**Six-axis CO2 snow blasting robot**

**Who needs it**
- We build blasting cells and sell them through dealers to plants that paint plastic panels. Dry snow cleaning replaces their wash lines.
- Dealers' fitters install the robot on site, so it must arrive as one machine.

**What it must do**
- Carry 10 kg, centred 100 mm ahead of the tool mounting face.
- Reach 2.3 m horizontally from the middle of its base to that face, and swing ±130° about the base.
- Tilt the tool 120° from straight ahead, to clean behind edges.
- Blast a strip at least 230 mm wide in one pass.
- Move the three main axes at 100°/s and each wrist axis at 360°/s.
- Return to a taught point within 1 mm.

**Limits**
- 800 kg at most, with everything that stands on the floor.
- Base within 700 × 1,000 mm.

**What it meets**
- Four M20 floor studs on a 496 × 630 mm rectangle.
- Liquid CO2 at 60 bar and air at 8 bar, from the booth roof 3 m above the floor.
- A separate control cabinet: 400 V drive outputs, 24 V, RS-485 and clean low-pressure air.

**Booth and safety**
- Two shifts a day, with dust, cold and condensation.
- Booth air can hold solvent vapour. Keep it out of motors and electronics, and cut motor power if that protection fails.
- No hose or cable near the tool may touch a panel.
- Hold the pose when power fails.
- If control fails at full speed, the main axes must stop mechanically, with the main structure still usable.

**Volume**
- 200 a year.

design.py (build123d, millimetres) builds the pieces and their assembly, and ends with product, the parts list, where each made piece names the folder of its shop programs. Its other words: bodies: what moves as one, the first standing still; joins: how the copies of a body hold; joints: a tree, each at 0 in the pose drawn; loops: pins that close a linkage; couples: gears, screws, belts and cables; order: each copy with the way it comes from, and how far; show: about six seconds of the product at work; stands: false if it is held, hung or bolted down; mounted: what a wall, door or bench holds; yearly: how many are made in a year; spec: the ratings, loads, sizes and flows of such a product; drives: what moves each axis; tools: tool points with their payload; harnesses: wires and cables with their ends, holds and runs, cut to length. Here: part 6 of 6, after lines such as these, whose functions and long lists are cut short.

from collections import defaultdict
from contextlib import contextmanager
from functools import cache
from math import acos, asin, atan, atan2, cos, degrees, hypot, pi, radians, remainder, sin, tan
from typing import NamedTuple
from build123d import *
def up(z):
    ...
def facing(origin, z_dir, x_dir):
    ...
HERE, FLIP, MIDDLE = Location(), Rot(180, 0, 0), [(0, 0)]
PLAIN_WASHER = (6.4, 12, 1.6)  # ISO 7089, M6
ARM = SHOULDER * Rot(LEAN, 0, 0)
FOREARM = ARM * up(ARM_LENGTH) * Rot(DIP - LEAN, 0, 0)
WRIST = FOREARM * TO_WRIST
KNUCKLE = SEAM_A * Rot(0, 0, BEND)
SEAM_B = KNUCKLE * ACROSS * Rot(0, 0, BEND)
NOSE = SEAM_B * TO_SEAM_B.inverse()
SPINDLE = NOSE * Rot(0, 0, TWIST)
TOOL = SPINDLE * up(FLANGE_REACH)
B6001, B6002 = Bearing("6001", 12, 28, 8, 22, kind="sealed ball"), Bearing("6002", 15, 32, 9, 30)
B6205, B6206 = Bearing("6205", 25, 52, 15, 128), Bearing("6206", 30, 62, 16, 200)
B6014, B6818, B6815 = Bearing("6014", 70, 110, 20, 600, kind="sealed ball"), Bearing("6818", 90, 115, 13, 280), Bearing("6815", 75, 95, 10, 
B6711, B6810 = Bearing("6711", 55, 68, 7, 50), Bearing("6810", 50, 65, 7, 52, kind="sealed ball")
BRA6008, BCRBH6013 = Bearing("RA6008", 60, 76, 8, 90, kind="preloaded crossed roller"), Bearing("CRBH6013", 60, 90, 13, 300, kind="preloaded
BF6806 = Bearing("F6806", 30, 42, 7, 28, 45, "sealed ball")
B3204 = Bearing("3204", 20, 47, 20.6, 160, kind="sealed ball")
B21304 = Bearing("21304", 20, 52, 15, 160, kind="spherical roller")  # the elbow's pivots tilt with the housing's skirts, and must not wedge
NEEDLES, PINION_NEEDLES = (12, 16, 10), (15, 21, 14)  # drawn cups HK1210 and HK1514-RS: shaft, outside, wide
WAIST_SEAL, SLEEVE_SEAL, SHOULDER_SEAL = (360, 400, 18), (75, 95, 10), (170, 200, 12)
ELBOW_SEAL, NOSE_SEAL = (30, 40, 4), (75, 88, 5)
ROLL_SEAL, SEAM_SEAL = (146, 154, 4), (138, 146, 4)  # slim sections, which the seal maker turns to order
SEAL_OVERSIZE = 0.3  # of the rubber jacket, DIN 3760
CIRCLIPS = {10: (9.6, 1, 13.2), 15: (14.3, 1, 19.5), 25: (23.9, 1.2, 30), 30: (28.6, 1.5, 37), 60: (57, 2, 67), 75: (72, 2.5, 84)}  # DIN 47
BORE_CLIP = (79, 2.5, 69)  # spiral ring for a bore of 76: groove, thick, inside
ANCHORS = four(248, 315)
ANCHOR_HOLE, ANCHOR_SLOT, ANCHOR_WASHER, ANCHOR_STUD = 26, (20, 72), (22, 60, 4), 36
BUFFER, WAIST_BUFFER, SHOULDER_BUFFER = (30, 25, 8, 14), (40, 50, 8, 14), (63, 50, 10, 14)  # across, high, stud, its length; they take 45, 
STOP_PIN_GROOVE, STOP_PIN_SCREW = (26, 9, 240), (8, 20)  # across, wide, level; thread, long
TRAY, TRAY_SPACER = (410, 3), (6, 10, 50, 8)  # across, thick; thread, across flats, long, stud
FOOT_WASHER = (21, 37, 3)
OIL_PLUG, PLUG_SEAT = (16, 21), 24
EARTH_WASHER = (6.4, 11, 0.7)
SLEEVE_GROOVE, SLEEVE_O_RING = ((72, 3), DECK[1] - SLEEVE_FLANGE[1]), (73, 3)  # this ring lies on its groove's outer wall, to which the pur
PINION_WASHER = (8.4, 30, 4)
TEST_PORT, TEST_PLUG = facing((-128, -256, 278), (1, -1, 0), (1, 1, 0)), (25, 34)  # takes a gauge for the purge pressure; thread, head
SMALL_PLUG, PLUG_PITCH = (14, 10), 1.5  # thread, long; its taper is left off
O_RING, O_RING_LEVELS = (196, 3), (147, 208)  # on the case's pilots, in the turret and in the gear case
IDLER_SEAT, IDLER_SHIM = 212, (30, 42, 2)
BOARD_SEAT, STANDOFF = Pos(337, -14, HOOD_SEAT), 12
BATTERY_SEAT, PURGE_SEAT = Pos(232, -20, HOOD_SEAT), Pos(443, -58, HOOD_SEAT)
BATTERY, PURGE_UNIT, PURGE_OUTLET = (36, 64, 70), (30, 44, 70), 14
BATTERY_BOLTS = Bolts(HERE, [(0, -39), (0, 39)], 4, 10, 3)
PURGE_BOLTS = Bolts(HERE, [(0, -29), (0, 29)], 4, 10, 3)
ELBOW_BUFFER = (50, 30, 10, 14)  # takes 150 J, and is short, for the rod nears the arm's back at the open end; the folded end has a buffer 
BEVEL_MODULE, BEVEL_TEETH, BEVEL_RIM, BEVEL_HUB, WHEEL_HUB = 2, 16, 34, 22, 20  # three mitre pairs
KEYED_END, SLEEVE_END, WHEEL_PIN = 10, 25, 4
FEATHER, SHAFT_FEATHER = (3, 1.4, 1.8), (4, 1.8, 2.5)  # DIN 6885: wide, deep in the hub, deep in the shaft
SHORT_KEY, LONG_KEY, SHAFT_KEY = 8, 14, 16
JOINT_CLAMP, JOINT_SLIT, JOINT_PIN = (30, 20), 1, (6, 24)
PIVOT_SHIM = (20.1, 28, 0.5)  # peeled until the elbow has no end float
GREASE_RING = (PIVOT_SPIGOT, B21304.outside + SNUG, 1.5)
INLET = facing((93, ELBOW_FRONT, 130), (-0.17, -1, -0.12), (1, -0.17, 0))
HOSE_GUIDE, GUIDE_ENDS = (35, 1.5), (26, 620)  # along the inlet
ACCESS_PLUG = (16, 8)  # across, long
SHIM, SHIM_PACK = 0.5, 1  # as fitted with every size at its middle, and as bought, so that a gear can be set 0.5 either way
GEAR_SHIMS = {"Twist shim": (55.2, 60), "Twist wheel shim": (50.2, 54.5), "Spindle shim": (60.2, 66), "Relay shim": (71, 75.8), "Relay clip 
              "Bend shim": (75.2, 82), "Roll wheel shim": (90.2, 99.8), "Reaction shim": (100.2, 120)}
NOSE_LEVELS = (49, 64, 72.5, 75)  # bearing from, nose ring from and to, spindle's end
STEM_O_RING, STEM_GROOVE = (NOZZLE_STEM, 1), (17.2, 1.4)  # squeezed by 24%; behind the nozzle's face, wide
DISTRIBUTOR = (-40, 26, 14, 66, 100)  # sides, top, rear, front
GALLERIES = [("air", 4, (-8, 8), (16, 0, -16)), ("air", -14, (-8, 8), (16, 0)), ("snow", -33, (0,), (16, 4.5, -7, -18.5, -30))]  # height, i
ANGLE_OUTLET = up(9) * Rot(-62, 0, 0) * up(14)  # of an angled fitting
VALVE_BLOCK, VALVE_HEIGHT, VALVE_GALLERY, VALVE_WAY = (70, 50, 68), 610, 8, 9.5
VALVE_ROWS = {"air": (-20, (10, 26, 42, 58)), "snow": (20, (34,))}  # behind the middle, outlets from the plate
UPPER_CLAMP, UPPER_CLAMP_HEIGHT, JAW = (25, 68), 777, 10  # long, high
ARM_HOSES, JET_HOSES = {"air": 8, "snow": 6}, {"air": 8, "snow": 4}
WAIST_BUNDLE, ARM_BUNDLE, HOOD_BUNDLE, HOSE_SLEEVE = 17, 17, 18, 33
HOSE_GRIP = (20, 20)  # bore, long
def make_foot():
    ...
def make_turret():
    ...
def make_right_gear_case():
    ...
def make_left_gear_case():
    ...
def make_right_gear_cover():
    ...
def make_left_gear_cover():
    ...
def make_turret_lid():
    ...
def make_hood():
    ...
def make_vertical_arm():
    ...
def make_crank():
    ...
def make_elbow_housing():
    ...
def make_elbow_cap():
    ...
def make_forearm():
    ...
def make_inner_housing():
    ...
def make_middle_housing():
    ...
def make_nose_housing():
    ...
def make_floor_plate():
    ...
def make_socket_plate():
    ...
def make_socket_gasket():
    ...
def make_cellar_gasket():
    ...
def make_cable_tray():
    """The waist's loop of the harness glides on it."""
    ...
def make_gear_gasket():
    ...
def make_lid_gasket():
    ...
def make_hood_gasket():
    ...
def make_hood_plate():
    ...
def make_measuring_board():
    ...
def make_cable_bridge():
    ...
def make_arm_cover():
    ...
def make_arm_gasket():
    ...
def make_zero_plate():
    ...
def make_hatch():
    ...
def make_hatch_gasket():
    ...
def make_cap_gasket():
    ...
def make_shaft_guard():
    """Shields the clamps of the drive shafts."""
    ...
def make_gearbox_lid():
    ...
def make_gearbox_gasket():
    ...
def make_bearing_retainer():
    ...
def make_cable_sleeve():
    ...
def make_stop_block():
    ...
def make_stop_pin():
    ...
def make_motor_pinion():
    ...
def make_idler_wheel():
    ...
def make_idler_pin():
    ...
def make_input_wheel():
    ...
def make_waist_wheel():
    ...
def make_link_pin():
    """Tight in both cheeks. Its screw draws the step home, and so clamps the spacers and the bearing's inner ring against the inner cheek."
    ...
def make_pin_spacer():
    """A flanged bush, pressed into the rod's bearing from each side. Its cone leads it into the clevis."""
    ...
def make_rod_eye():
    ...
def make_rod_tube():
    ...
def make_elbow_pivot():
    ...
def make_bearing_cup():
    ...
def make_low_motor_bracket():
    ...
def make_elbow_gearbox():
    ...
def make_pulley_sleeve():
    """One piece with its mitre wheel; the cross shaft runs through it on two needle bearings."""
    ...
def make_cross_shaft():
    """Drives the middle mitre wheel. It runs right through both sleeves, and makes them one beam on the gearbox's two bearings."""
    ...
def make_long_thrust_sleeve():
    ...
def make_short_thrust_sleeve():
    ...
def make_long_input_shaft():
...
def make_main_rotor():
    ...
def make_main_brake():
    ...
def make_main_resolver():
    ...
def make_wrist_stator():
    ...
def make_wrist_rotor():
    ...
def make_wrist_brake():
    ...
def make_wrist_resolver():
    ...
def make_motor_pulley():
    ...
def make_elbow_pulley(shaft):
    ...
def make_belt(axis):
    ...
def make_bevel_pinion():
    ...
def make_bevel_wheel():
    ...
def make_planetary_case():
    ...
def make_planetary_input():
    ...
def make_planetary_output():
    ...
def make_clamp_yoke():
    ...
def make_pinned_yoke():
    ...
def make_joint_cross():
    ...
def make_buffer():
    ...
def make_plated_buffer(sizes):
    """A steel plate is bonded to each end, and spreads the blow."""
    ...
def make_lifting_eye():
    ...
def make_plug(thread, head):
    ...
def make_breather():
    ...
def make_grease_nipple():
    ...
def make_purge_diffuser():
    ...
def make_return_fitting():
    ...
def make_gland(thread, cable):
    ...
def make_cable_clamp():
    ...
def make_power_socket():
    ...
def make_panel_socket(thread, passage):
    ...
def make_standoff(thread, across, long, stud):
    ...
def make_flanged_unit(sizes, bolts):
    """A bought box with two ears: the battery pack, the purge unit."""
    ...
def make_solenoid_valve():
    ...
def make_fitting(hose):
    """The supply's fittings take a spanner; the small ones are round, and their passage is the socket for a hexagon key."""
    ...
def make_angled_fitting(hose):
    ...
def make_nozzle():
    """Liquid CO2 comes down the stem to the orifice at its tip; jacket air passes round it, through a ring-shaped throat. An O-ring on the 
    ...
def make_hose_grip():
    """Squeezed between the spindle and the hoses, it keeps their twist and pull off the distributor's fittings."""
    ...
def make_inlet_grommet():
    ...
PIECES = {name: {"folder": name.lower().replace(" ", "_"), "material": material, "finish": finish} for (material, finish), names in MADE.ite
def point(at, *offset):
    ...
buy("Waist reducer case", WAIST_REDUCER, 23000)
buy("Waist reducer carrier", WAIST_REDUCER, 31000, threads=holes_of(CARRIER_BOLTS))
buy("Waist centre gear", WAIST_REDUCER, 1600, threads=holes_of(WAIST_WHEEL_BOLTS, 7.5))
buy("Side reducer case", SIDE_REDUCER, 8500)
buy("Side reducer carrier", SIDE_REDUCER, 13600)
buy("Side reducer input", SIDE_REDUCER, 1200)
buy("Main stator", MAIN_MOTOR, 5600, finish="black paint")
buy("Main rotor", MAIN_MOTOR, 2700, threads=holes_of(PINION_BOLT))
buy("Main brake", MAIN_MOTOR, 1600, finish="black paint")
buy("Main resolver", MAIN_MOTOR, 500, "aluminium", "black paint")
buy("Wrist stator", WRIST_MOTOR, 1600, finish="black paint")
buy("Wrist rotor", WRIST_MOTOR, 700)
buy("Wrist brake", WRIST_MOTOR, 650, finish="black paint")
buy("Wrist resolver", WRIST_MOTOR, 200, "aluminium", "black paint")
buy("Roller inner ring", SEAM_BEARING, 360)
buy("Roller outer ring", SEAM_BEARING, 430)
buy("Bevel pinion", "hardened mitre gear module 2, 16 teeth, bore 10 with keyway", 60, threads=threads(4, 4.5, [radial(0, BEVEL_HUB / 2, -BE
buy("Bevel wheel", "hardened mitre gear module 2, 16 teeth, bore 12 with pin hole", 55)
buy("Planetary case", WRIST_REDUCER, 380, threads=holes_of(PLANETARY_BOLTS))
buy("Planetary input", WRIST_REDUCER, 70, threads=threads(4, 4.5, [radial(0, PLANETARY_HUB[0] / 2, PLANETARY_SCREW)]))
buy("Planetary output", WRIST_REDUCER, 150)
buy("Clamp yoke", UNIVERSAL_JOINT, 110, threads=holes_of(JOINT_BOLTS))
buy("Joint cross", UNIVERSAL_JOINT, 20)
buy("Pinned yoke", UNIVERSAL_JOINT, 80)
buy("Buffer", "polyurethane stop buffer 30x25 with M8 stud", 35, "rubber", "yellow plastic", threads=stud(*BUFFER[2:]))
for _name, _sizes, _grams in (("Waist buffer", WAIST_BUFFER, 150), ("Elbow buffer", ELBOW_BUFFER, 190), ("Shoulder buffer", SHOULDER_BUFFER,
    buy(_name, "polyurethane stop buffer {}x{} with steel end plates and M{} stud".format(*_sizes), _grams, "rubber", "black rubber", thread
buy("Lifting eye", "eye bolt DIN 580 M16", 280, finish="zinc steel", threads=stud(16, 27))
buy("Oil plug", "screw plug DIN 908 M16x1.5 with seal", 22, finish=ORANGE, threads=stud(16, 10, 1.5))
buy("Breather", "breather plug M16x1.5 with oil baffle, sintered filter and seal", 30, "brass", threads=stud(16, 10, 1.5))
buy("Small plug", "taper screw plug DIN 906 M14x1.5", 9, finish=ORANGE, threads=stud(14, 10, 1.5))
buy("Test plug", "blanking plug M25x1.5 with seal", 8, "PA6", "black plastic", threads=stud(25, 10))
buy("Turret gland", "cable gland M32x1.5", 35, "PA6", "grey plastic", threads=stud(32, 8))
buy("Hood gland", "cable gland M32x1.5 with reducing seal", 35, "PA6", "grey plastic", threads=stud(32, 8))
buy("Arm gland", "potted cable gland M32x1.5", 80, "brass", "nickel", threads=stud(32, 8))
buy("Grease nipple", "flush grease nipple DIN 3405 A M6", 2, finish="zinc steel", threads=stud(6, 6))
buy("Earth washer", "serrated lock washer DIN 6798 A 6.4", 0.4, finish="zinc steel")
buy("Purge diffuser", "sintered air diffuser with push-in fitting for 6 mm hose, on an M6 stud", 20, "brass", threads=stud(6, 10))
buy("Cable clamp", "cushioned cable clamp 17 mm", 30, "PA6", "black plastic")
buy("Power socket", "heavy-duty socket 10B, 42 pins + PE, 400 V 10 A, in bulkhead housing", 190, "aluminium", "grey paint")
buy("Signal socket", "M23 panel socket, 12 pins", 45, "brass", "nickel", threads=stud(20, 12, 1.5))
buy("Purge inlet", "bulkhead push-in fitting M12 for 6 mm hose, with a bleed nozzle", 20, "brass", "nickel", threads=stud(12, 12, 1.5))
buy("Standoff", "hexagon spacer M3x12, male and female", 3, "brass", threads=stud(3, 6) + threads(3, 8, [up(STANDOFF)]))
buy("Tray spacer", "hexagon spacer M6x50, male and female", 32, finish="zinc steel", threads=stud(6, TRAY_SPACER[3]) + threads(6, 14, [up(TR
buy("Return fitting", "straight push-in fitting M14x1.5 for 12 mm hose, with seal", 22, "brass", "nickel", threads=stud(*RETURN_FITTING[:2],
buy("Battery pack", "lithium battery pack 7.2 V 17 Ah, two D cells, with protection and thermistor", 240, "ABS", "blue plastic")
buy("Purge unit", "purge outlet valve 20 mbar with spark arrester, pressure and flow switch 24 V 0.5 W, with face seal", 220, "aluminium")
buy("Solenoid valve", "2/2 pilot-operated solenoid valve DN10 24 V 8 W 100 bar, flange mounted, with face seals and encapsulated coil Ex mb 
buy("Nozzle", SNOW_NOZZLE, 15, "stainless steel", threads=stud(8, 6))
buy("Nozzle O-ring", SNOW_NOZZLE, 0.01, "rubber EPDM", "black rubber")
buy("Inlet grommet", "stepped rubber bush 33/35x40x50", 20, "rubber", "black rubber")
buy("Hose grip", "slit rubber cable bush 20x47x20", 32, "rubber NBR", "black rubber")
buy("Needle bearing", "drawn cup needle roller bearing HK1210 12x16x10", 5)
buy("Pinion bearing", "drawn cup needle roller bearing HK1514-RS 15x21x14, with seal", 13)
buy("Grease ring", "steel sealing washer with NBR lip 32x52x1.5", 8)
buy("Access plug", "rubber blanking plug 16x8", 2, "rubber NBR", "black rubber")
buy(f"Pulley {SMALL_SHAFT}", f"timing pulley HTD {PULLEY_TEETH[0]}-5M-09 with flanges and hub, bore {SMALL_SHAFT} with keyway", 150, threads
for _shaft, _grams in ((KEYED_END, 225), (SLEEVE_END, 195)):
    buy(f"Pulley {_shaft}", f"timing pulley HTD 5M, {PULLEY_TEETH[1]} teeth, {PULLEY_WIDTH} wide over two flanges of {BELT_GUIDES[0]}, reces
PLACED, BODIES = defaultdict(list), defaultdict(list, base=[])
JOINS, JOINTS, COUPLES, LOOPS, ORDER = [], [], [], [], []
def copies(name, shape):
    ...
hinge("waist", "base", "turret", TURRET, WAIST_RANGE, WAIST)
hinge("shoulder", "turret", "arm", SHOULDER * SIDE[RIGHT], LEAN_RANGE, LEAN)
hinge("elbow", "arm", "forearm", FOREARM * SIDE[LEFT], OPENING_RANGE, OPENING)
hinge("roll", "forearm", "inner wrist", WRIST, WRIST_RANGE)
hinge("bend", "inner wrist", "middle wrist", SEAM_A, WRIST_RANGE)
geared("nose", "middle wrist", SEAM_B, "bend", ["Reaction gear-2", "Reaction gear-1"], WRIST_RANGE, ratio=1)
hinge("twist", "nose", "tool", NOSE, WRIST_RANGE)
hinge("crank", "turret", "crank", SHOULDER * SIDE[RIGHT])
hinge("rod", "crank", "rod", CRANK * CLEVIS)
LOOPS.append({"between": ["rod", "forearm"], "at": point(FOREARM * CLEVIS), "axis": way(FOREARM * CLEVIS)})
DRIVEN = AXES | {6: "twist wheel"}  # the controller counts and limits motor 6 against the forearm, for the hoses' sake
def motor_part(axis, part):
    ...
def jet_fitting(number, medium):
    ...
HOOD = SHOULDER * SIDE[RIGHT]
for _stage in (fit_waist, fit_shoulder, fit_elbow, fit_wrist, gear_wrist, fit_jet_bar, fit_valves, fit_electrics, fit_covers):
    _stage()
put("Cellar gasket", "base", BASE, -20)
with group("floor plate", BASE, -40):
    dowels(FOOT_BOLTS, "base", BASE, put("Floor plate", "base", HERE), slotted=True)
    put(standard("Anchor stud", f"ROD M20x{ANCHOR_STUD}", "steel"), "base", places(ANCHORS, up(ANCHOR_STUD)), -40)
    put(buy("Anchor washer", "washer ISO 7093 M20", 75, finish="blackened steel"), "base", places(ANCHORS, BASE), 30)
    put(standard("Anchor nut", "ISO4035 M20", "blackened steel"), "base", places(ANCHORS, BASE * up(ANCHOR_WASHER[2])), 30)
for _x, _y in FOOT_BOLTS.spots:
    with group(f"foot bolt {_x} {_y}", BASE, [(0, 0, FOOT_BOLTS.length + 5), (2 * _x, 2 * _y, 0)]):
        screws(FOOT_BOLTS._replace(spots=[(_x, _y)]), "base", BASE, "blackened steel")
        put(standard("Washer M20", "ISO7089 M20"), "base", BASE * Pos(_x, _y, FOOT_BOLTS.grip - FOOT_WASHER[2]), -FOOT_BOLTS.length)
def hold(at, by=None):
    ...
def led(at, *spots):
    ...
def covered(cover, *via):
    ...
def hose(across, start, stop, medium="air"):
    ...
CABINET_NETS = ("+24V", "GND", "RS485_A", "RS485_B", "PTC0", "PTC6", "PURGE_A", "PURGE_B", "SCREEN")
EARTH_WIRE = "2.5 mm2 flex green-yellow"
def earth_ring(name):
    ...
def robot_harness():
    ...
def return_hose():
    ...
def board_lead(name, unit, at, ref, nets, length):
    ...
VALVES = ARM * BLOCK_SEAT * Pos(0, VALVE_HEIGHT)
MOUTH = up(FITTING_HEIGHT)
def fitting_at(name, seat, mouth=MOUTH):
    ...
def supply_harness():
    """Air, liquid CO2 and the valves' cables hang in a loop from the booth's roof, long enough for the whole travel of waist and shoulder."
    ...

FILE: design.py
def arm_hoses():
    """From the valve block through comb, sleeve, forearm and hollow wrist to the distributor."""
    outlets = [(medium, outlet) for medium in VALVE_ROWS for outlet in valve_ports(medium)[1]]
    inlets = [TOOL * Pos(x, height, DISTRIBUTOR[3]) * FLIP for _, height, spots, _ in GALLERIES for x in spots]
    ends, cables = {}, []
    holds = {"sleeve": hold(ARM * facing((238, 5, 905), (0, -0.3, 1), (1, 0, 0))), "inlet": hold(FOREARM * INLET * up(18), "Inlet grommet-1"), "spindle": hold(SPINDLE * up(NOSE_LEVELS[3] - HOSE_GRIP[1] / 2), "Hose grip-1")}
    runs = [{"via": ["sleeve", 430, *led(FOREARM, (210, -28, 8), (178, -35, 87), (150, -93, 132), (122, -174, 147)), "inlet"], "cover": "conduit 24"},
            {"via": ["inlet", 1173, *led(FOREARM * INLET, (0, 0, 300), (0, 0, GUIDE_ENDS[1])), *led(WRIST, (-10, 2, -270), (0, 0, -160), (0, 0, -25)), *led(KNUCKLE, (0, 0, 22), (0, 0, 60)), *led(SEAM_B, (0, 0, 60), (0, 0, 22)),
                     point(NOSE, 0, 0, 22), "spindle"], "cover": "white sleeve"}]  # the PTFE liner parts the hoses from the wrist's grease
    for number, ((medium, outlet), inlet) in enumerate(zip(outlets, inlets), 1):
        across = ARM_HOSES[medium]
        ends[f"v{number}"], ends[f"d{number}"] = fitting_at(f"Fitting {across}", VALVES * outlet), fitting_at(f"Fitting {across}", inlet)
        holds[f"comb{number}"] = hold(VALVES * outlet * up(UPPER_CLAMP_HEIGHT - VALVE_HEIGHT - VALVE_BLOCK[1] / 2), "Hose comb-1")
        runs += [[f"v{number}", 128, f"comb{number}", (167, 158, 147, 143, 155)[number - 1], "sleeve"], ["spindle", (72, 72, 74, 74, 81)[number - 1], f"d{number}"]]
        cables.append(hose(across, f"v{number}", f"d{number}", medium))
    return {"name": "Arm hoses", "ends": ends, "holds": holds, "runs": runs, "cables": cables}


def jet_hose_ends(number, medium):
    across, kind = JET_HOSES[medium], jet_fitting(number, medium)
    outlets = [TOOL * Pos(x, height, DISTRIBUTOR[4]) for fluid, height, _, spots in GALLERIES if fluid == medium for x in spots]
    return {f"{medium} out {number}": fitting_at(f"Fitting {across}", outlets[number - 1]),
            f"{medium} in {number}": fitting_at(f"{kind} {across}", TOOL * jet_seats()[number - 1] * jet_inlet(medium), MOUTH if kind == "Fitting" else ANGLE_OUTLET)}


def short_jet_hoses(medium, lengths):
    for number, length in enumerate(lengths, 1):
        start, stop = ends = jet_hose_ends(number, medium)
        yield {"name": f"Jet {number} {medium}", "ends": ends, "runs": [[start, length, stop]], "cables": [hose(JET_HOSES[medium], start, stop, medium)]}


def tied_jet_hoses():
    """The hoses of the three far blocks are tied into one bundle."""
    holds = {"near tie": hold(TOOL * Pos(4, -8, 194)), "far tie": hold(TOOL * Pos(6, 0, 252) * Rot(-14, 0, 0))}
    ends, runs, cables = {}, [covered("white ties", "near tie", 59, "far tie")], []
    for medium, lengths in {"air": [(87, 68), (84, 56), (83, 108)], "snow": [(90, 90), (95, 75), (96, 130)]}.items():
        for number, (before, after) in enumerate(lengths, 3):
            start, stop = pair = jet_hose_ends(number, medium)
            ends |= pair
            runs += [[start, before, "near tie"], ["near tie" if number == 3 else "far tie", after, stop]]
            cables.append(hose(JET_HOSES[medium], start, stop, medium))
    return {"name": "Jet bundle", "ends": ends, "holds": holds, "runs": runs, "cables": cables}


HARNESSES = [robot_harness(), return_hose(),
             {"name": "Earth strap", "after": "Purge unit-1", "ends": {name: earth_ring(name) for name in ("foot strap", "plate")}, "runs": [["foot strap", 195, "plate"]],
              "wires": [["PE", "foot strap.1", "plate.1", EARTH_WIRE]]},
             board_lead("Battery", "Battery pack-1", HOOD * BATTERY_SEAT * Pos(0, 20, BATTERY[2]), "J8", ("VBAT", "GND"), 80),
             board_lead("Purge switch", "Purge unit-1", HOOD * PURGE_SEAT * Pos(0, 12, PURGE_UNIT[2]), "J9", CABINET_NETS[6:8], 100),
             supply_harness(), arm_hoses(), *short_jet_hoses("air", (86, 107)), *short_jet_hoses("snow", (69, 118)), tied_jet_hoses()]

if __name__ == "__main__":
    assembly = Compound(children=[
        *copies("Foot", make_foot()),  # Foot
        *copies("Cable sleeve", make_cable_sleeve()),  # Cable sleeve
        *copies("Turret", make_turret()),  # Turret
        *copies("Waist wheel", make_waist_wheel()),  # Waist wheel
        *copies("Motor pinion", make_motor_pinion()),  # Motor pinion
        *copies("Cable bridge", make_cable_bridge()),  # Cable bridge
        *copies("Stop block", make_stop_block()),  # Stop block
        *copies("Stop pin", make_stop_pin()),  # Stop pin
        *copies("Vertical arm", make_vertical_arm()),  # Vertical arm
        *copies("Low motor bracket", make_low_motor_bracket()),  # Low motor bracket
        *copies("Zero plate", make_zero_plate()),  # Zero plate
        *copies("Crank", make_crank()),  # Crank
        *copies("Rod tube", make_rod_tube()),  # Rod tube
        *copies("Rod eye", make_rod_eye()),  # Rod eye
        *copies("Pin spacer", make_pin_spacer()),  # Pin spacer
        *copies("Link pin", make_link_pin()),  # Link pin
        *copies("Left gear case", make_left_gear_case()),  # Left gear case
        *copies("Idler wheel", make_idler_wheel()),  # Idler wheel
        *copies("Idler pin", make_idler_pin()),  # Idler pin
        *copies("Input wheel", make_input_wheel()),  # Input wheel
        *copies("Gear gasket", make_gear_gasket()),  # Gear gasket
        *copies("Left gear cover", make_left_gear_cover()),  # Left gear cover
        *copies("Right gear case", make_right_gear_case()),  # Right gear case
        *copies("Right gear cover", make_right_gear_cover()),  # Right gear cover
        *copies("Elbow housing", make_elbow_housing()),  # Elbow housing
        *copies("Elbow gearbox", make_elbow_gearbox()),  # Elbow gearbox
        *copies("Cross shaft", make_cross_shaft()),  # Cross shaft
        *copies("Pulley sleeve", make_pulley_sleeve()),  # Pulley sleeve
        *copies("Long thrust sleeve", make_long_thrust_sleeve()),  # Long thrust sleeve
        *copies("Short thrust sleeve", make_short_thrust_sleeve()),  # Short thrust sleeve
        *copies("Gearbox gasket", make_gearbox_gasket()),  # Gearbox gasket
        *copies("Gearbox lid", make_gearbox_lid()),  # Gearbox lid
        *copies("Bearing cup", make_bearing_cup()),  # Bearing cup
        *copies("Long input shaft", make_long_input_shaft()),  # Long input shaft
        *copies("Short input shaft", make_short_input_shaft()),  # Short input shaft
        *copies("Bearing retainer", make_bearing_retainer()),  # Bearing retainer
        *copies("Near reducer mount", make_near_reducer_mount()),  # Near reducer mount
        *copies("Far reducer mount", make_far_reducer_mount()),  # Far reducer mount
        *copies("Shaft hub", make_shaft_hub()),  # Shaft hub
        *copies("Shaft tube", make_shaft_tube()),  # Shaft tube
        *copies("Stub shaft", make_stub_shaft()),  # Stub shaft
        *copies("Shaft guard", make_shaft_guard()),  # Shaft guard
        *copies("Elbow pivot", make_elbow_pivot()),  # Elbow pivot
        *copies("Cap gasket", make_cap_gasket()),  # Cap gasket
        *copies("Elbow cap", make_elbow_cap()),  # Elbow cap
        *copies("Forearm", make_forearm()),  # Forearm
        *copies("Hose guide", make_hose_guide()),  # Hose guide
        *copies("Guide hanger", make_guide_hanger()),  # Guide hanger
        *copies("Liner bush", make_liner_bush()),  # Liner bush
        *copies("Middle housing", make_middle_housing()),  # Middle housing
        *copies("Bend gear", make_bend_gear()),  # Bend gear
        *copies("Relay gear", make_relay_gear()),  # Relay gear
        *copies("Wear sleeve", make_wear_sleeve()),  # Wear sleeve
        *copies("Reaction gear", make_reaction_gear()),  # Reaction gear
        *copies("Inner seam ring", make_inner_seam_ring()),  # Inner seam ring
        *copies("Outer seam ring", make_outer_seam_ring()),  # Outer seam ring
        *copies("Nose housing", make_nose_housing()),  # Nose housing
        *copies("Nose ring", make_nose_ring()),  # Nose ring
        *copies("Spindle", make_spindle()),  # Spindle
        *copies("Tool flange", make_tool_flange()),  # Tool flange
        *copies("Inner housing", make_inner_housing()),  # Inner housing
        *copies("Bend tube", make_bend_tube()),  # Bend tube
        *copies("Twist tube", make_twist_tube()),  # Twist tube
        *copies("Wrist adapter", make_wrist_adapter()),  # Wrist adapter
        *copies("Roll wheel", make_roll_wheel()),  # Roll wheel
        *copies("Bend wheel", make_bend_wheel()),  # Bend wheel
        *copies("Twist wheel", make_twist_wheel()),  # Twist wheel
        *copies("Pinion carrier", make_pinion_carrier()),  # Pinion carrier
        *copies("Roll pinion", make_roll_pinion()),  # Roll pinion
        *copies("Bend pinion", make_bend_pinion()),  # Bend pinion
        *copies("Twist pinion", make_twist_pinion()),  # Twist pinion
        *copies("Tool plate", make_tool_plate()),  # Tool plate
        *copies("Tool beam", make_tool_beam()),  # Tool beam
        *copies("Distributor", make_distributor()),  # Distributor
        *copies("Bar cheek", make_bar_cheek()),  # Bar cheek
        *copies("Jet block", make_jet_block()),  # Jet block
        *copies("Hose plate", make_hose_plate()),  # Hose plate
        *copies("Valve block", make_valve_block()),  # Valve block
        *copies("Supply clamp", make_supply_clamp()),  # Supply clamp
        *copies("Clamp cap", make_clamp_cap()),  # Clamp cap
        *copies("Hose comb", make_hose_comb()),  # Hose comb
        *copies("Comb jaw", make_comb_jaw()),  # Comb jaw
        *copies("Socket gasket", make_socket_gasket()),  # Socket gasket
        *copies("Socket plate", make_socket_plate()),  # Socket plate
        *copies("Hood plate", make_hood_plate()),  # Hood plate
        *copies("Measuring board", make_measuring_board()),  # Measuring board
        *copies("Cable tray", make_cable_tray()),  # Cable tray
        *copies("Hood gasket", make_hood_gasket()),  # Hood gasket
        *copies("Hood", make_hood()),  # Hood
        *copies("Lid gasket", make_lid_gasket()),  # Lid gasket
        *copies("Turret lid", make_turret_lid()),  # Turret lid
        *copies("Arm gasket", make_arm_gasket()),  # Arm gasket
        *copies("Arm cover", make_arm_cover()),  # Arm cover
        *copies("Hatch gasket", make_hatch_gasket()),  # Hatch gasket
        *copies("Hatch", make_hatch()),  # Hatch
        *copies("Floor plate", make_floor_plate()),  # Floor plate
        *copies("Cellar gasket", make_cellar_gasket()),  # Cellar gasket
        *copies("Access plug", make_dowel(ACCESS_PLUG[0] + SEAL_OVERSIZE, ACCESS_PLUG[1])),  # Access plug
        *copies("Anchor nut", make_anchor_nut()),  # Anchor nut
        *copies("Anchor stud", make_anchor_stud()),  # Anchor stud
        *copies("Anchor washer", make_ring(*ANCHOR_WASHER)),  # Anchor washer
        *copies("Angled fitting 4", make_angled_fitting(4)),  # Angled fitting 4
        *copies("Angled fitting 8", make_angled_fitting(8)),  # Angled fitting 8
        *copies("Arm gland", make_gland(32, ARM_BUNDLE)),  # Arm gland
        *copies("Battery pack", make_flanged_unit(BATTERY, BATTERY_BOLTS)),  # Battery pack
        *copies("Bearing 3204 inner ring", make_inner_ring(B3204)),  # Bearing 3204 inner ring
        *copies("Bearing 3204 outer ring", make_outer_ring(B3204)),  # Bearing 3204 outer ring
        *copies("Bearing 6001 inner ring", make_inner_ring(B6001)),  # Bearing 6001 inner ring
        *copies("Bearing 6001 outer ring", make_outer_ring(B6001)),  # Bearing 6001 outer ring
        *copies("Bearing 6002 inner ring", make_inner_ring(B6002)),  # Bearing 6002 inner ring
        *copies("Bearing 6002 outer ring", make_outer_ring(B6002)),  # Bearing 6002 outer ring
        *copies("Bearing 6014 inner ring", make_inner_ring(B6014)),  # Bearing 6014 inner ring
        *copies("Bearing 6014 outer ring", make_outer_ring(B6014)),  # Bearing 6014 outer ring
        *copies("Bearing 6205 inner ring", make_inner_ring(B6205)),  # Bearing 6205 inner ring
        *copies("Bearing 6205 outer ring", make_outer_ring(B6205)),  # Bearing 6205 outer ring
        *copies("Bearing 6206 inner ring", make_inner_ring(B6206)),  # Bearing 6206 inner ring
        *copies("Bearing 6206 outer ring", make_outer_ring(B6206)),  # Bearing 6206 outer ring
        *copies("Bearing 6711 inner ring", make_inner_ring(B6711)),  # Bearing 6711 inner ring
        *copies("Bearing 6711 outer ring", make_outer_ring(B6711)),  # Bearing 6711 outer ring
        *copies("Bearing 6810 inner ring", make_inner_ring(B6810)),  # Bearing 6810 inner ring
        *copies("Bearing 6810 outer ring", make_outer_ring(B6810)),  # Bearing 6810 outer ring
        *copies("Bearing 6815 inner ring", make_inner_ring(B6815)),  # Bearing 6815 inner ring
        *copies("Bearing 6815 outer ring", make_outer_ring(B6815)),  # Bearing 6815 outer ring
        *copies("Bearing 6818 inner ring", make_inner_ring(B6818)),  # Bearing 6818 inner ring
        *copies("Bearing 6818 outer ring", make_outer_ring(B6818)),  # Bearing 6818 outer ring
        *copies("Bearing 21304 inner ring", make_inner_ring(B21304)),  # Bearing 21304 inner ring
        *copies("Bearing 21304 outer ring", make_outer_ring(B21304)),  # Bearing 21304 outer ring
        *copies("Bearing CRBH6013 inner ring", make_inner_ring(BCRBH6013)),  # Bearing CRBH6013 inner ring
        *copies("Bearing CRBH6013 outer ring", make_outer_ring(BCRBH6013)),  # Bearing CRBH6013 outer ring
        *copies("Bearing F6806 inner ring", make_inner_ring(BF6806)),  # Bearing F6806 inner ring
        *copies("Bearing F6806 outer ring", make_outer_ring(BF6806)),  # Bearing F6806 outer ring
        *copies("Bearing RA6008 inner ring", make_inner_ring(BRA6008)),  # Bearing RA6008 inner ring
        *copies("Bearing RA6008 outer ring", make_outer_ring(BRA6008)),  # Bearing RA6008 outer ring
        *copies("Bend belt", make_belt(5)),  # Bend belt
        *copies("Bend shim", make_ring(*GEAR_SHIMS["Bend shim"], SHIM)),  # Bend shim
        *copies("Bevel pinion", make_bevel_pinion()),  # Bevel pinion
        *copies("Bevel wheel", make_bevel_wheel()),  # Bevel wheel
        *copies("Bore circlip 76", make_circlip(*BORE_CLIP[::-1])),  # Bore circlip 76
        *copies("Breather", make_breather()),  # Breather
        *copies("Buffer", make_buffer()),  # Buffer
        *copies("Cable clamp", make_cable_clamp()),  # Cable clamp
        *copies("Circlip 10", make_circlip(*CIRCLIPS[10])),  # Circlip 10
        *copies("Circlip 15", make_circlip(*CIRCLIPS[15])),  # Circlip 15
        *copies("Circlip 25", make_circlip(*CIRCLIPS[25])),  # Circlip 25
        *copies("Circlip 30", make_circlip(*CIRCLIPS[30])),  # Circlip 30
        *copies("Circlip 60", make_circlip(*CIRCLIPS[60])),  # Circlip 60
        *copies("Circlip 75", make_circlip(*CIRCLIPS[75])),  # Circlip 75
        *copies("Clamp yoke", make_clamp_yoke()),  # Clamp yoke
        *copies("Diamond dowel 4x8", make_diamond_dowel(4)),  # Diamond dowel 4x8
        *copies("Diamond dowel 5x10", make_diamond_dowel(5)),  # Diamond dowel 5x10
        *copies("Diamond dowel 6x12", make_diamond_dowel(6)),  # Diamond dowel 6x12
        *copies("Diamond dowel 8x16", make_diamond_dowel(8)),  # Diamond dowel 8x16
        *copies("Diamond dowel 10x20", make_diamond_dowel(10)),  # Diamond dowel 10x20
        *copies("Diamond dowel 12x24", make_diamond_dowel(12)),  # Diamond dowel 12x24
        *copies("Dowel 4x8", make_dowel(4, 8)),  # Dowel 4x8
        *copies("Dowel 4x20", make_dowel(WHEEL_PIN, WHEEL_HUB)),  # Dowel 4x20
        *copies("Dowel 5x10", make_dowel(5, 10)),  # Dowel 5x10
        *copies("Dowel 6x12", make_dowel(6, 12)),  # Dowel 6x12
        *copies("Dowel 6x24", make_dowel(*JOINT_PIN)),  # Dowel 6x24
        *copies("Dowel 8x16", make_dowel(8, 16)),  # Dowel 8x16
        *copies("Dowel 12x24", make_dowel(12, 24)),  # Dowel 12x24
        *copies("Earth washer", make_ring(*EARTH_WASHER)),  # Earth washer
        *copies("Elbow buffer", make_plated_buffer(ELBOW_BUFFER)),  # Elbow buffer
        *copies("Fitting 4", make_fitting(4)),  # Fitting 4
        *copies("Fitting 6", make_fitting(6)),  # Fitting 6
        *copies("Fitting 8", make_fitting(8)),  # Fitting 8
        *copies("Fitting 12", make_fitting(12)),  # Fitting 12
        *copies("Fitting 16", make_fitting(16)),  # Fitting 16
        *copies("Grease nipple", make_grease_nipple()),  # Grease nipple
        *copies("Grease ring", make_ring(*GREASE_RING)),  # Grease ring
        *copies("Hood gland", make_gland(32, HOOD_BUNDLE)),  # Hood gland
        *copies("Hose grip", make_hose_grip()),  # Hose grip
        *copies("Idler shim", make_ring(*IDLER_SHIM)),  # Idler shim
        *copies("Inlet grommet", make_inlet_grommet()),  # Inlet grommet
        *copies("Joint cross", make_joint_cross()),  # Joint cross
        *copies("Key 8", make_key(SHORT_KEY)),  # Key 8
        *copies("Key 14", make_key(LONG_KEY)),  # Key 14
        *copies("Key 16", make_key(SHAFT_KEY, SHAFT_FEATHER)),  # Key 16
        *copies("Lifting eye", make_lifting_eye()),  # Lifting eye
        *copies("Lip seal 30x40x4", make_lip_seal(*ELBOW_SEAL)),  # Lip seal 30x40x4
        *copies("Lip seal 75x88x5", make_lip_seal(*NOSE_SEAL)),  # Lip seal 75x88x5
        *copies("Lip seal 75x95x10", make_lip_seal(*SLEEVE_SEAL)),  # Lip seal 75x95x10
        *copies("Lip seal 138x146x4", make_lip_seal(*SEAM_SEAL)),  # Lip seal 138x146x4
        *copies("Lip seal 146x154x4", make_lip_seal(*ROLL_SEAL)),  # Lip seal 146x154x4
        *copies("Lip seal 170x200x12", make_lip_seal(*SHOULDER_SEAL)),  # Lip seal 170x200x12
        *copies("Lip seal 360x400x18", make_lip_seal(*WAIST_SEAL)),  # Lip seal 360x400x18
        *copies("Main brake", make_main_brake()),  # Main brake
        *copies("Main resolver", make_main_resolver()),  # Main resolver
        *copies("Main rotor", make_main_rotor()),  # Main rotor
        *copies("Main stator", make_main_stator()),  # Main stator
        *copies("Needle bearing", make_ring(*NEEDLES, 0.3)),  # Needle bearing
        *copies("Nozzle", make_nozzle()),  # Nozzle
        *copies("Nozzle O-ring", make_o_ring(*STEM_O_RING)),  # Nozzle O-ring
        *copies("O-ring 62x3", make_o_ring(62, 3)),  # O-ring 62x3
        *copies("O-ring 73x3", make_o_ring(*SLEEVE_O_RING)),  # O-ring 73x3
        *copies("O-ring 80x3", make_o_ring(80, 3)),  # O-ring 80x3
        *copies("O-ring 120x3", make_o_ring(120, 3)),  # O-ring 120x3
        *copies("O-ring 150x3", make_o_ring(150, 3)),  # O-ring 150x3
        *copies("O-ring 248x3", make_o_ring(248, 3)),  # O-ring 248x3
        *copies("Oil plug", make_plug(*OIL_PLUG)),  # Oil plug
        *copies("Painted screw M5x14", make_screw("ISO4762", 5, 14)),  # Painted screw M5x14
        *copies("Painted screw M6x16", make_screw("ISO4762", 6, 16)),  # Painted screw M6x16
        *copies("Painted screw M6x16 button head", make_screw("ISO7380", 6, 16)),  # Painted screw M6x16 button head

        *copies("Painted screw M6x20", make_screw("ISO4762", 6, 20)),  # Painted screw M6x20
        *copies("Painted screw M6x25", make_screw("ISO4762", 6, 25)),  # Painted screw M6x25
        *copies("Painted screw M8x25 button head", make_screw("ISO7380", 8, 25)),  # Painted screw M8x25 button head
        *copies("Painted screw M10x40", make_screw("ISO4762", 10, 40)),  # Painted screw M10x40
        *copies("Pinion bearing", make_ring(*PINION_NEEDLES, 0.3)),  # Pinion bearing
        *copies("Pinion washer", make_ring(*PINION_WASHER)),  # Pinion washer
        *copies("Pinned yoke", make_pinned_yoke()),  # Pinned yoke
        *copies("Pivot shim", make_ring(*PIVOT_SHIM)),  # Pivot shim
        *copies("Planetary case", make_planetary_case()),  # Planetary case
        *copies("Planetary input", make_planetary_input()),  # Planetary input
        *copies("Planetary output", make_planetary_output()),  # Planetary output
        *copies("Power socket", make_power_socket()),  # Power socket
        *copies("Pulley 10", make_elbow_pulley(KEYED_END)),  # Pulley 10
        *copies("Pulley 14", make_motor_pulley()),  # Pulley 14
        *copies("Pulley 25", make_elbow_pulley(SLEEVE_END)),  # Pulley 25
        *copies("Purge diffuser", make_purge_diffuser()),  # Purge diffuser
        *copies("Purge inlet", make_panel_socket(12, 4)),  # Purge inlet
        *copies("Purge unit", make_flanged_unit(PURGE_UNIT, PURGE_BOLTS)),  # Purge unit
        *copies("Reaction shim", make_reaction_shim()),  # Reaction shim
        *copies("Reducer O-ring", make_o_ring(*O_RING)),  # Reducer O-ring
        *copies("Relay clip shim", make_ring(*GEAR_SHIMS["Relay clip shim"], SHIM)),  # Relay clip shim
        *copies("Relay shim", make_ring(*GEAR_SHIMS["Relay shim"], SHIM)),  # Relay shim
        *copies("Return fitting", make_return_fitting()),  # Return fitting
        *copies("Roll belt", make_belt(4)),  # Roll belt
        *copies("Roller inner ring", make_roller_inner_ring()),  # Roller inner ring
        *copies("Roller outer ring", make_roller_outer_ring()),  # Roller outer ring
        *copies("Screw M3x6", make_screw("ISO4762", 3, 6)),  # Screw M3x6
        *copies("Screw M4x8", make_screw("ISO4762", 4, 8)),  # Screw M4x8
        *copies("Screw M4x10", make_screw("ISO4762", 4, 10)),  # Screw M4x10
        *copies("Screw M4x12", make_screw("ISO4762", 4, 12)),  # Screw M4x12
        *copies("Screw M4x14", make_screw("ISO4762", 4, 14)),  # Screw M4x14
        *copies("Screw M4x14 12.9", make_screw("ISO4762", 4, 14)),  # Screw M4x14 12.9
        *copies("Screw M4x16", make_screw("ISO4762", 4, 16)),  # Screw M4x16
        *copies("Screw M4x20", make_screw("ISO4762", 4, 20)),  # Screw M4x20
        *copies("Screw M4x25", make_screw("ISO4762", 4, 25)),  # Screw M4x25
        *copies("Screw M4x35", make_screw("ISO4762", 4, 35)),  # Screw M4x35
        *copies("Screw M5x12", make_screw("ISO4762", 5, 12)),  # Screw M5x12
        *copies("Screw M5x12 button head", make_screw("ISO7380", 5, 12)),  # Screw M5x12 button head
        *copies("Screw M5x14", make_screw("ISO4762", 5, 14)),  # Screw M5x14
        *copies("Screw M5x14 button head", make_screw("ISO7380", 5, 14)),  # Screw M5x14 button head
        *copies("Screw M5x16", make_screw("ISO4762", 5, 16)),  # Screw M5x16
        *copies("Screw M5x16 button head", make_screw("ISO7380", 5, 16)),  # Screw M5x16 button head
        *copies("Screw M5x30", make_screw("ISO4762", 5, 30)),  # Screw M5x30
        *copies("Screw M5x45", make_screw("ISO4762", 5, 45)),  # Screw M5x45
        *copies("Screw M5x50", make_screw("ISO4762", 5, 50)),  # Screw M5x50
        *copies("Screw M6x8", make_screw("ISO4762", 6, 8)),  # Screw M6x8
        *copies("Screw M6x12", make_screw("ISO4762", 6, 12)),  # Screw M6x12
        *copies("Screw M6x14", make_screw("ISO4762", 6, 14)),  # Screw M6x14
        *copies("Screw M6x16", make_screw("ISO4762", 6, 16)),  # Screw M6x16
        *copies("Screw M6x20", make_screw("ISO4762", 6, 20)),  # Screw M6x20
        *copies("Screw M6x22", make_screw("ISO4762", 6, 22)),  # Screw M6x22
        *copies("Screw M6x70", make_screw("ISO4762", 6, 70)),  # Screw M6x70
        *copies("Screw M8x16", make_screw("ISO4762", 8, 16)),  # Screw M8x16
        *copies("Screw M8x16 button head", make_screw("ISO7380", 8, 16)),  # Screw M8x16 button head
        *copies("Screw M8x18", make_screw("ISO4762", 8, 18)),  # Screw M8x18
        *copies("Screw M8x20", make_screw("ISO4762", 8, 20)),  # Screw M8x20
        *copies("Screw M8x25", make_screw("ISO4762", 8, 25)),  # Screw M8x25
        *copies("Screw M10x30", make_screw("ISO4762", 10, 30)),  # Screw M10x30
        *copies("Screw M10x45", make_screw("ISO4762", 10, 45)),  # Screw M10x45
        *copies("Screw M12x55", make_screw("ISO4762", 12, 55)),  # Screw M12x55
        *copies("Screw M12x60", make_screw("ISO4762", 12, 60)),  # Screw M12x60
        *copies("Screw M12x120 10.9", make_screw("ISO4762", 12, 120)),  # Screw M12x120 10.9
        *copies("Screw M16x40", make_screw("ISO4762", 16, 40)),  # Screw M16x40
        *copies("Screw M20x60", make_screw("ISO4762", 20, 60)),  # Screw M20x60
        *copies("Set screw M4x4", make_set_screw(4, 4)),  # Set screw M4x4
        *copies("Set screw M4x6", make_set_screw(4, 6)),  # Set screw M4x6
        *copies("Set screw M6x5", make_set_screw(6, 5)),  # Set screw M6x5
        *copies("Set screw M8x8", make_set_screw(8, 8)),  # Set screw M8x8
        *copies("Set screw M8x20", make_set_screw(*STOP_PIN_SCREW)),  # Set screw M8x20
        *copies("Shoulder buffer", make_plated_buffer(SHOULDER_BUFFER)),  # Shoulder buffer
        *copies("Side reducer carrier", make_side_reducer_carrier()),  # Side reducer carrier
        *copies("Side reducer case", make_side_reducer_case()),  # Side reducer case
        *copies("Side reducer input", make_side_reducer_input()),  # Side reducer input
        *copies("Signal socket", make_panel_socket(20, 0)),  # Signal socket
        *copies("Small plug", make_set_screw(*SMALL_PLUG)),  # Small plug
        *copies("Solenoid valve", make_solenoid_valve()),  # Solenoid valve
        *copies("Roll wheel shim", make_ring(*GEAR_SHIMS["Roll wheel shim"], SHIM)),  # Roll wheel shim
        *copies("Spindle shim", make_ring(*GEAR_SHIMS["Spindle shim"], SHIM)),  # Spindle shim
        *copies("Standoff", make_standoff(3, 5.5, STANDOFF, 6)),  # Standoff
        *copies("Test plug", make_plug(*TEST_PLUG)),  # Test plug
        *copies("Tray spacer", make_standoff(*TRAY_SPACER)),  # Tray spacer
        *copies("Turret gland", make_gland(32, WAIST_BUNDLE)),  # Turret gland
        *copies("Twist belt", make_belt(6)),  # Twist belt
        *copies("Twist shim", make_ring(*GEAR_SHIMS["Twist shim"], SHIM)),  # Twist shim
        *copies("Twist wheel shim", make_ring(*GEAR_SHIMS["Twist wheel shim"], SHIM)),  # Twist wheel shim
        *copies("Waist buffer", make_plated_buffer(WAIST_BUFFER)),  # Waist buffer
        *copies("Waist centre gear", make_waist_centre_gear()),  # Waist centre gear
        *copies("Waist reducer carrier", make_waist_reducer_carrier()),  # Waist reducer carrier
        *copies("Waist reducer case", make_waist_reducer_case()),  # Waist reducer case
        *copies("Washer M6", make_ring(*PLAIN_WASHER)),  # Washer M6
        *copies("Washer M20", make_ring(*FOOT_WASHER)),  # Washer M20
        *copies("Wrist brake", make_wrist_brake()),  # Wrist brake
        *copies("Wrist resolver", make_wrist_resolver()),  # Wrist resolver
        *copies("Wrist rotor", make_wrist_rotor()),  # Wrist rotor
        *copies("Wrist stator", make_wrist_stator()),  # Wrist stator
    ])

# N m rated and peak, degrees a second. The ratios are 136, 317, 317, 39.9, 39.9 and 29.8; the drives' currents are limited to what reducers, link rod and wrist pinions bear.
RATINGS = {1: (900, 2600, 112), 2: (1600, 3100, 112), 3: (1050, 1400, 112), 4: (60, 90, 415), 5: (60, 90, 400), 6: (25, 45, 560)}
SUPPLIES, PURGE_PRESSURES = {"air": ("air", 8), "snow": ("liquid CO2", 60)}, {"Foot-1": 0.02, "Turret-1": 0.02, "Hood-1": 0.02, "Vertical arm-1": 0.035}  # bar
TURNS_WITH = {3: "shoulder", 4: "elbow", 5: "roll", 6: "elbow"}  # its belt makes motor 5 turn with the elbow too

product = {
    "name": "Six-axis CO2 snow blasting robot",
    "yearly": 200,
    "pieces": PIECES,
    "bodies": dict(BODIES),
    "joins": JOINS,
    "joints": JOINTS,
    "loops": LOOPS,
    "couples": COUPLES,
    "drives": [{"joint": DRIVEN[axis], "by": [motor_part(axis, "stator"), motor_part(axis, "rotor")], "rated": rated, "peak": peak, "speed": speed, "brake": True,
                **({"with": TURNS_WITH[axis]} if axis in TURNS_WITH else {})} for axis, (rated, peak, speed) in RATINGS.items()],
    "tools": [{"on": "Tool flange-1", "at": point(TOOL, 0, 0, 100), "payload_kg": 10}],
    "harnesses": HARNESSES,
    "order": ORDER,
    "show": [{"move": {"waist": -40, "shoulder": 30, "elbow": 25, "roll": -20, "bend": 25, "twist wheel": 25}, "seconds": 1.3},
             {"move": {"waist": 35, "shoulder": 30, "elbow": 25, "roll": 25, "bend": -45, "twist wheel": -15}, "seconds": 1.8},
             {"move": {"waist": 35, "shoulder": 55, "elbow": 58, "roll": 70, "bend": -60, "twist wheel": -30}, "seconds": 1},
             {"move": {"waist": -40, "shoulder": 55, "elbow": 58, "roll": -40, "bend": 55, "twist wheel": 30}, "seconds": 1.8},
             {"move": dict.fromkeys(DRIVEN.values(), 0), "seconds": 1.3}],
    "stands": False,
    "mounted": ["Floor plate-1"] + [f"Anchor stud-{number}" for number in range(1, len(ANCHORS) + 1)],
    "spec": {"grams": 630000 + 70000 + 4000,  # robot, floor plate, jet bar
             "flows": [{"of": fluid, "bar": bar, "in": point(VALVES * valve_ports(medium)[0], 0, 0, -12), "out": point(VALVES * valve_ports(medium)[1][0], 0, 0, -8)}
                       for medium, (fluid, bar) in SUPPLIES.items()],
             "loads": [{"in": copy, "bar": SUPPLIES["snow"][1]} for copy in ("Valve block-1", "Distributor-1", "Jet block-1")]
                      + [{"in": copy, "bar": bar} for copy, bar in PURGE_PRESSURES.items()]},
}
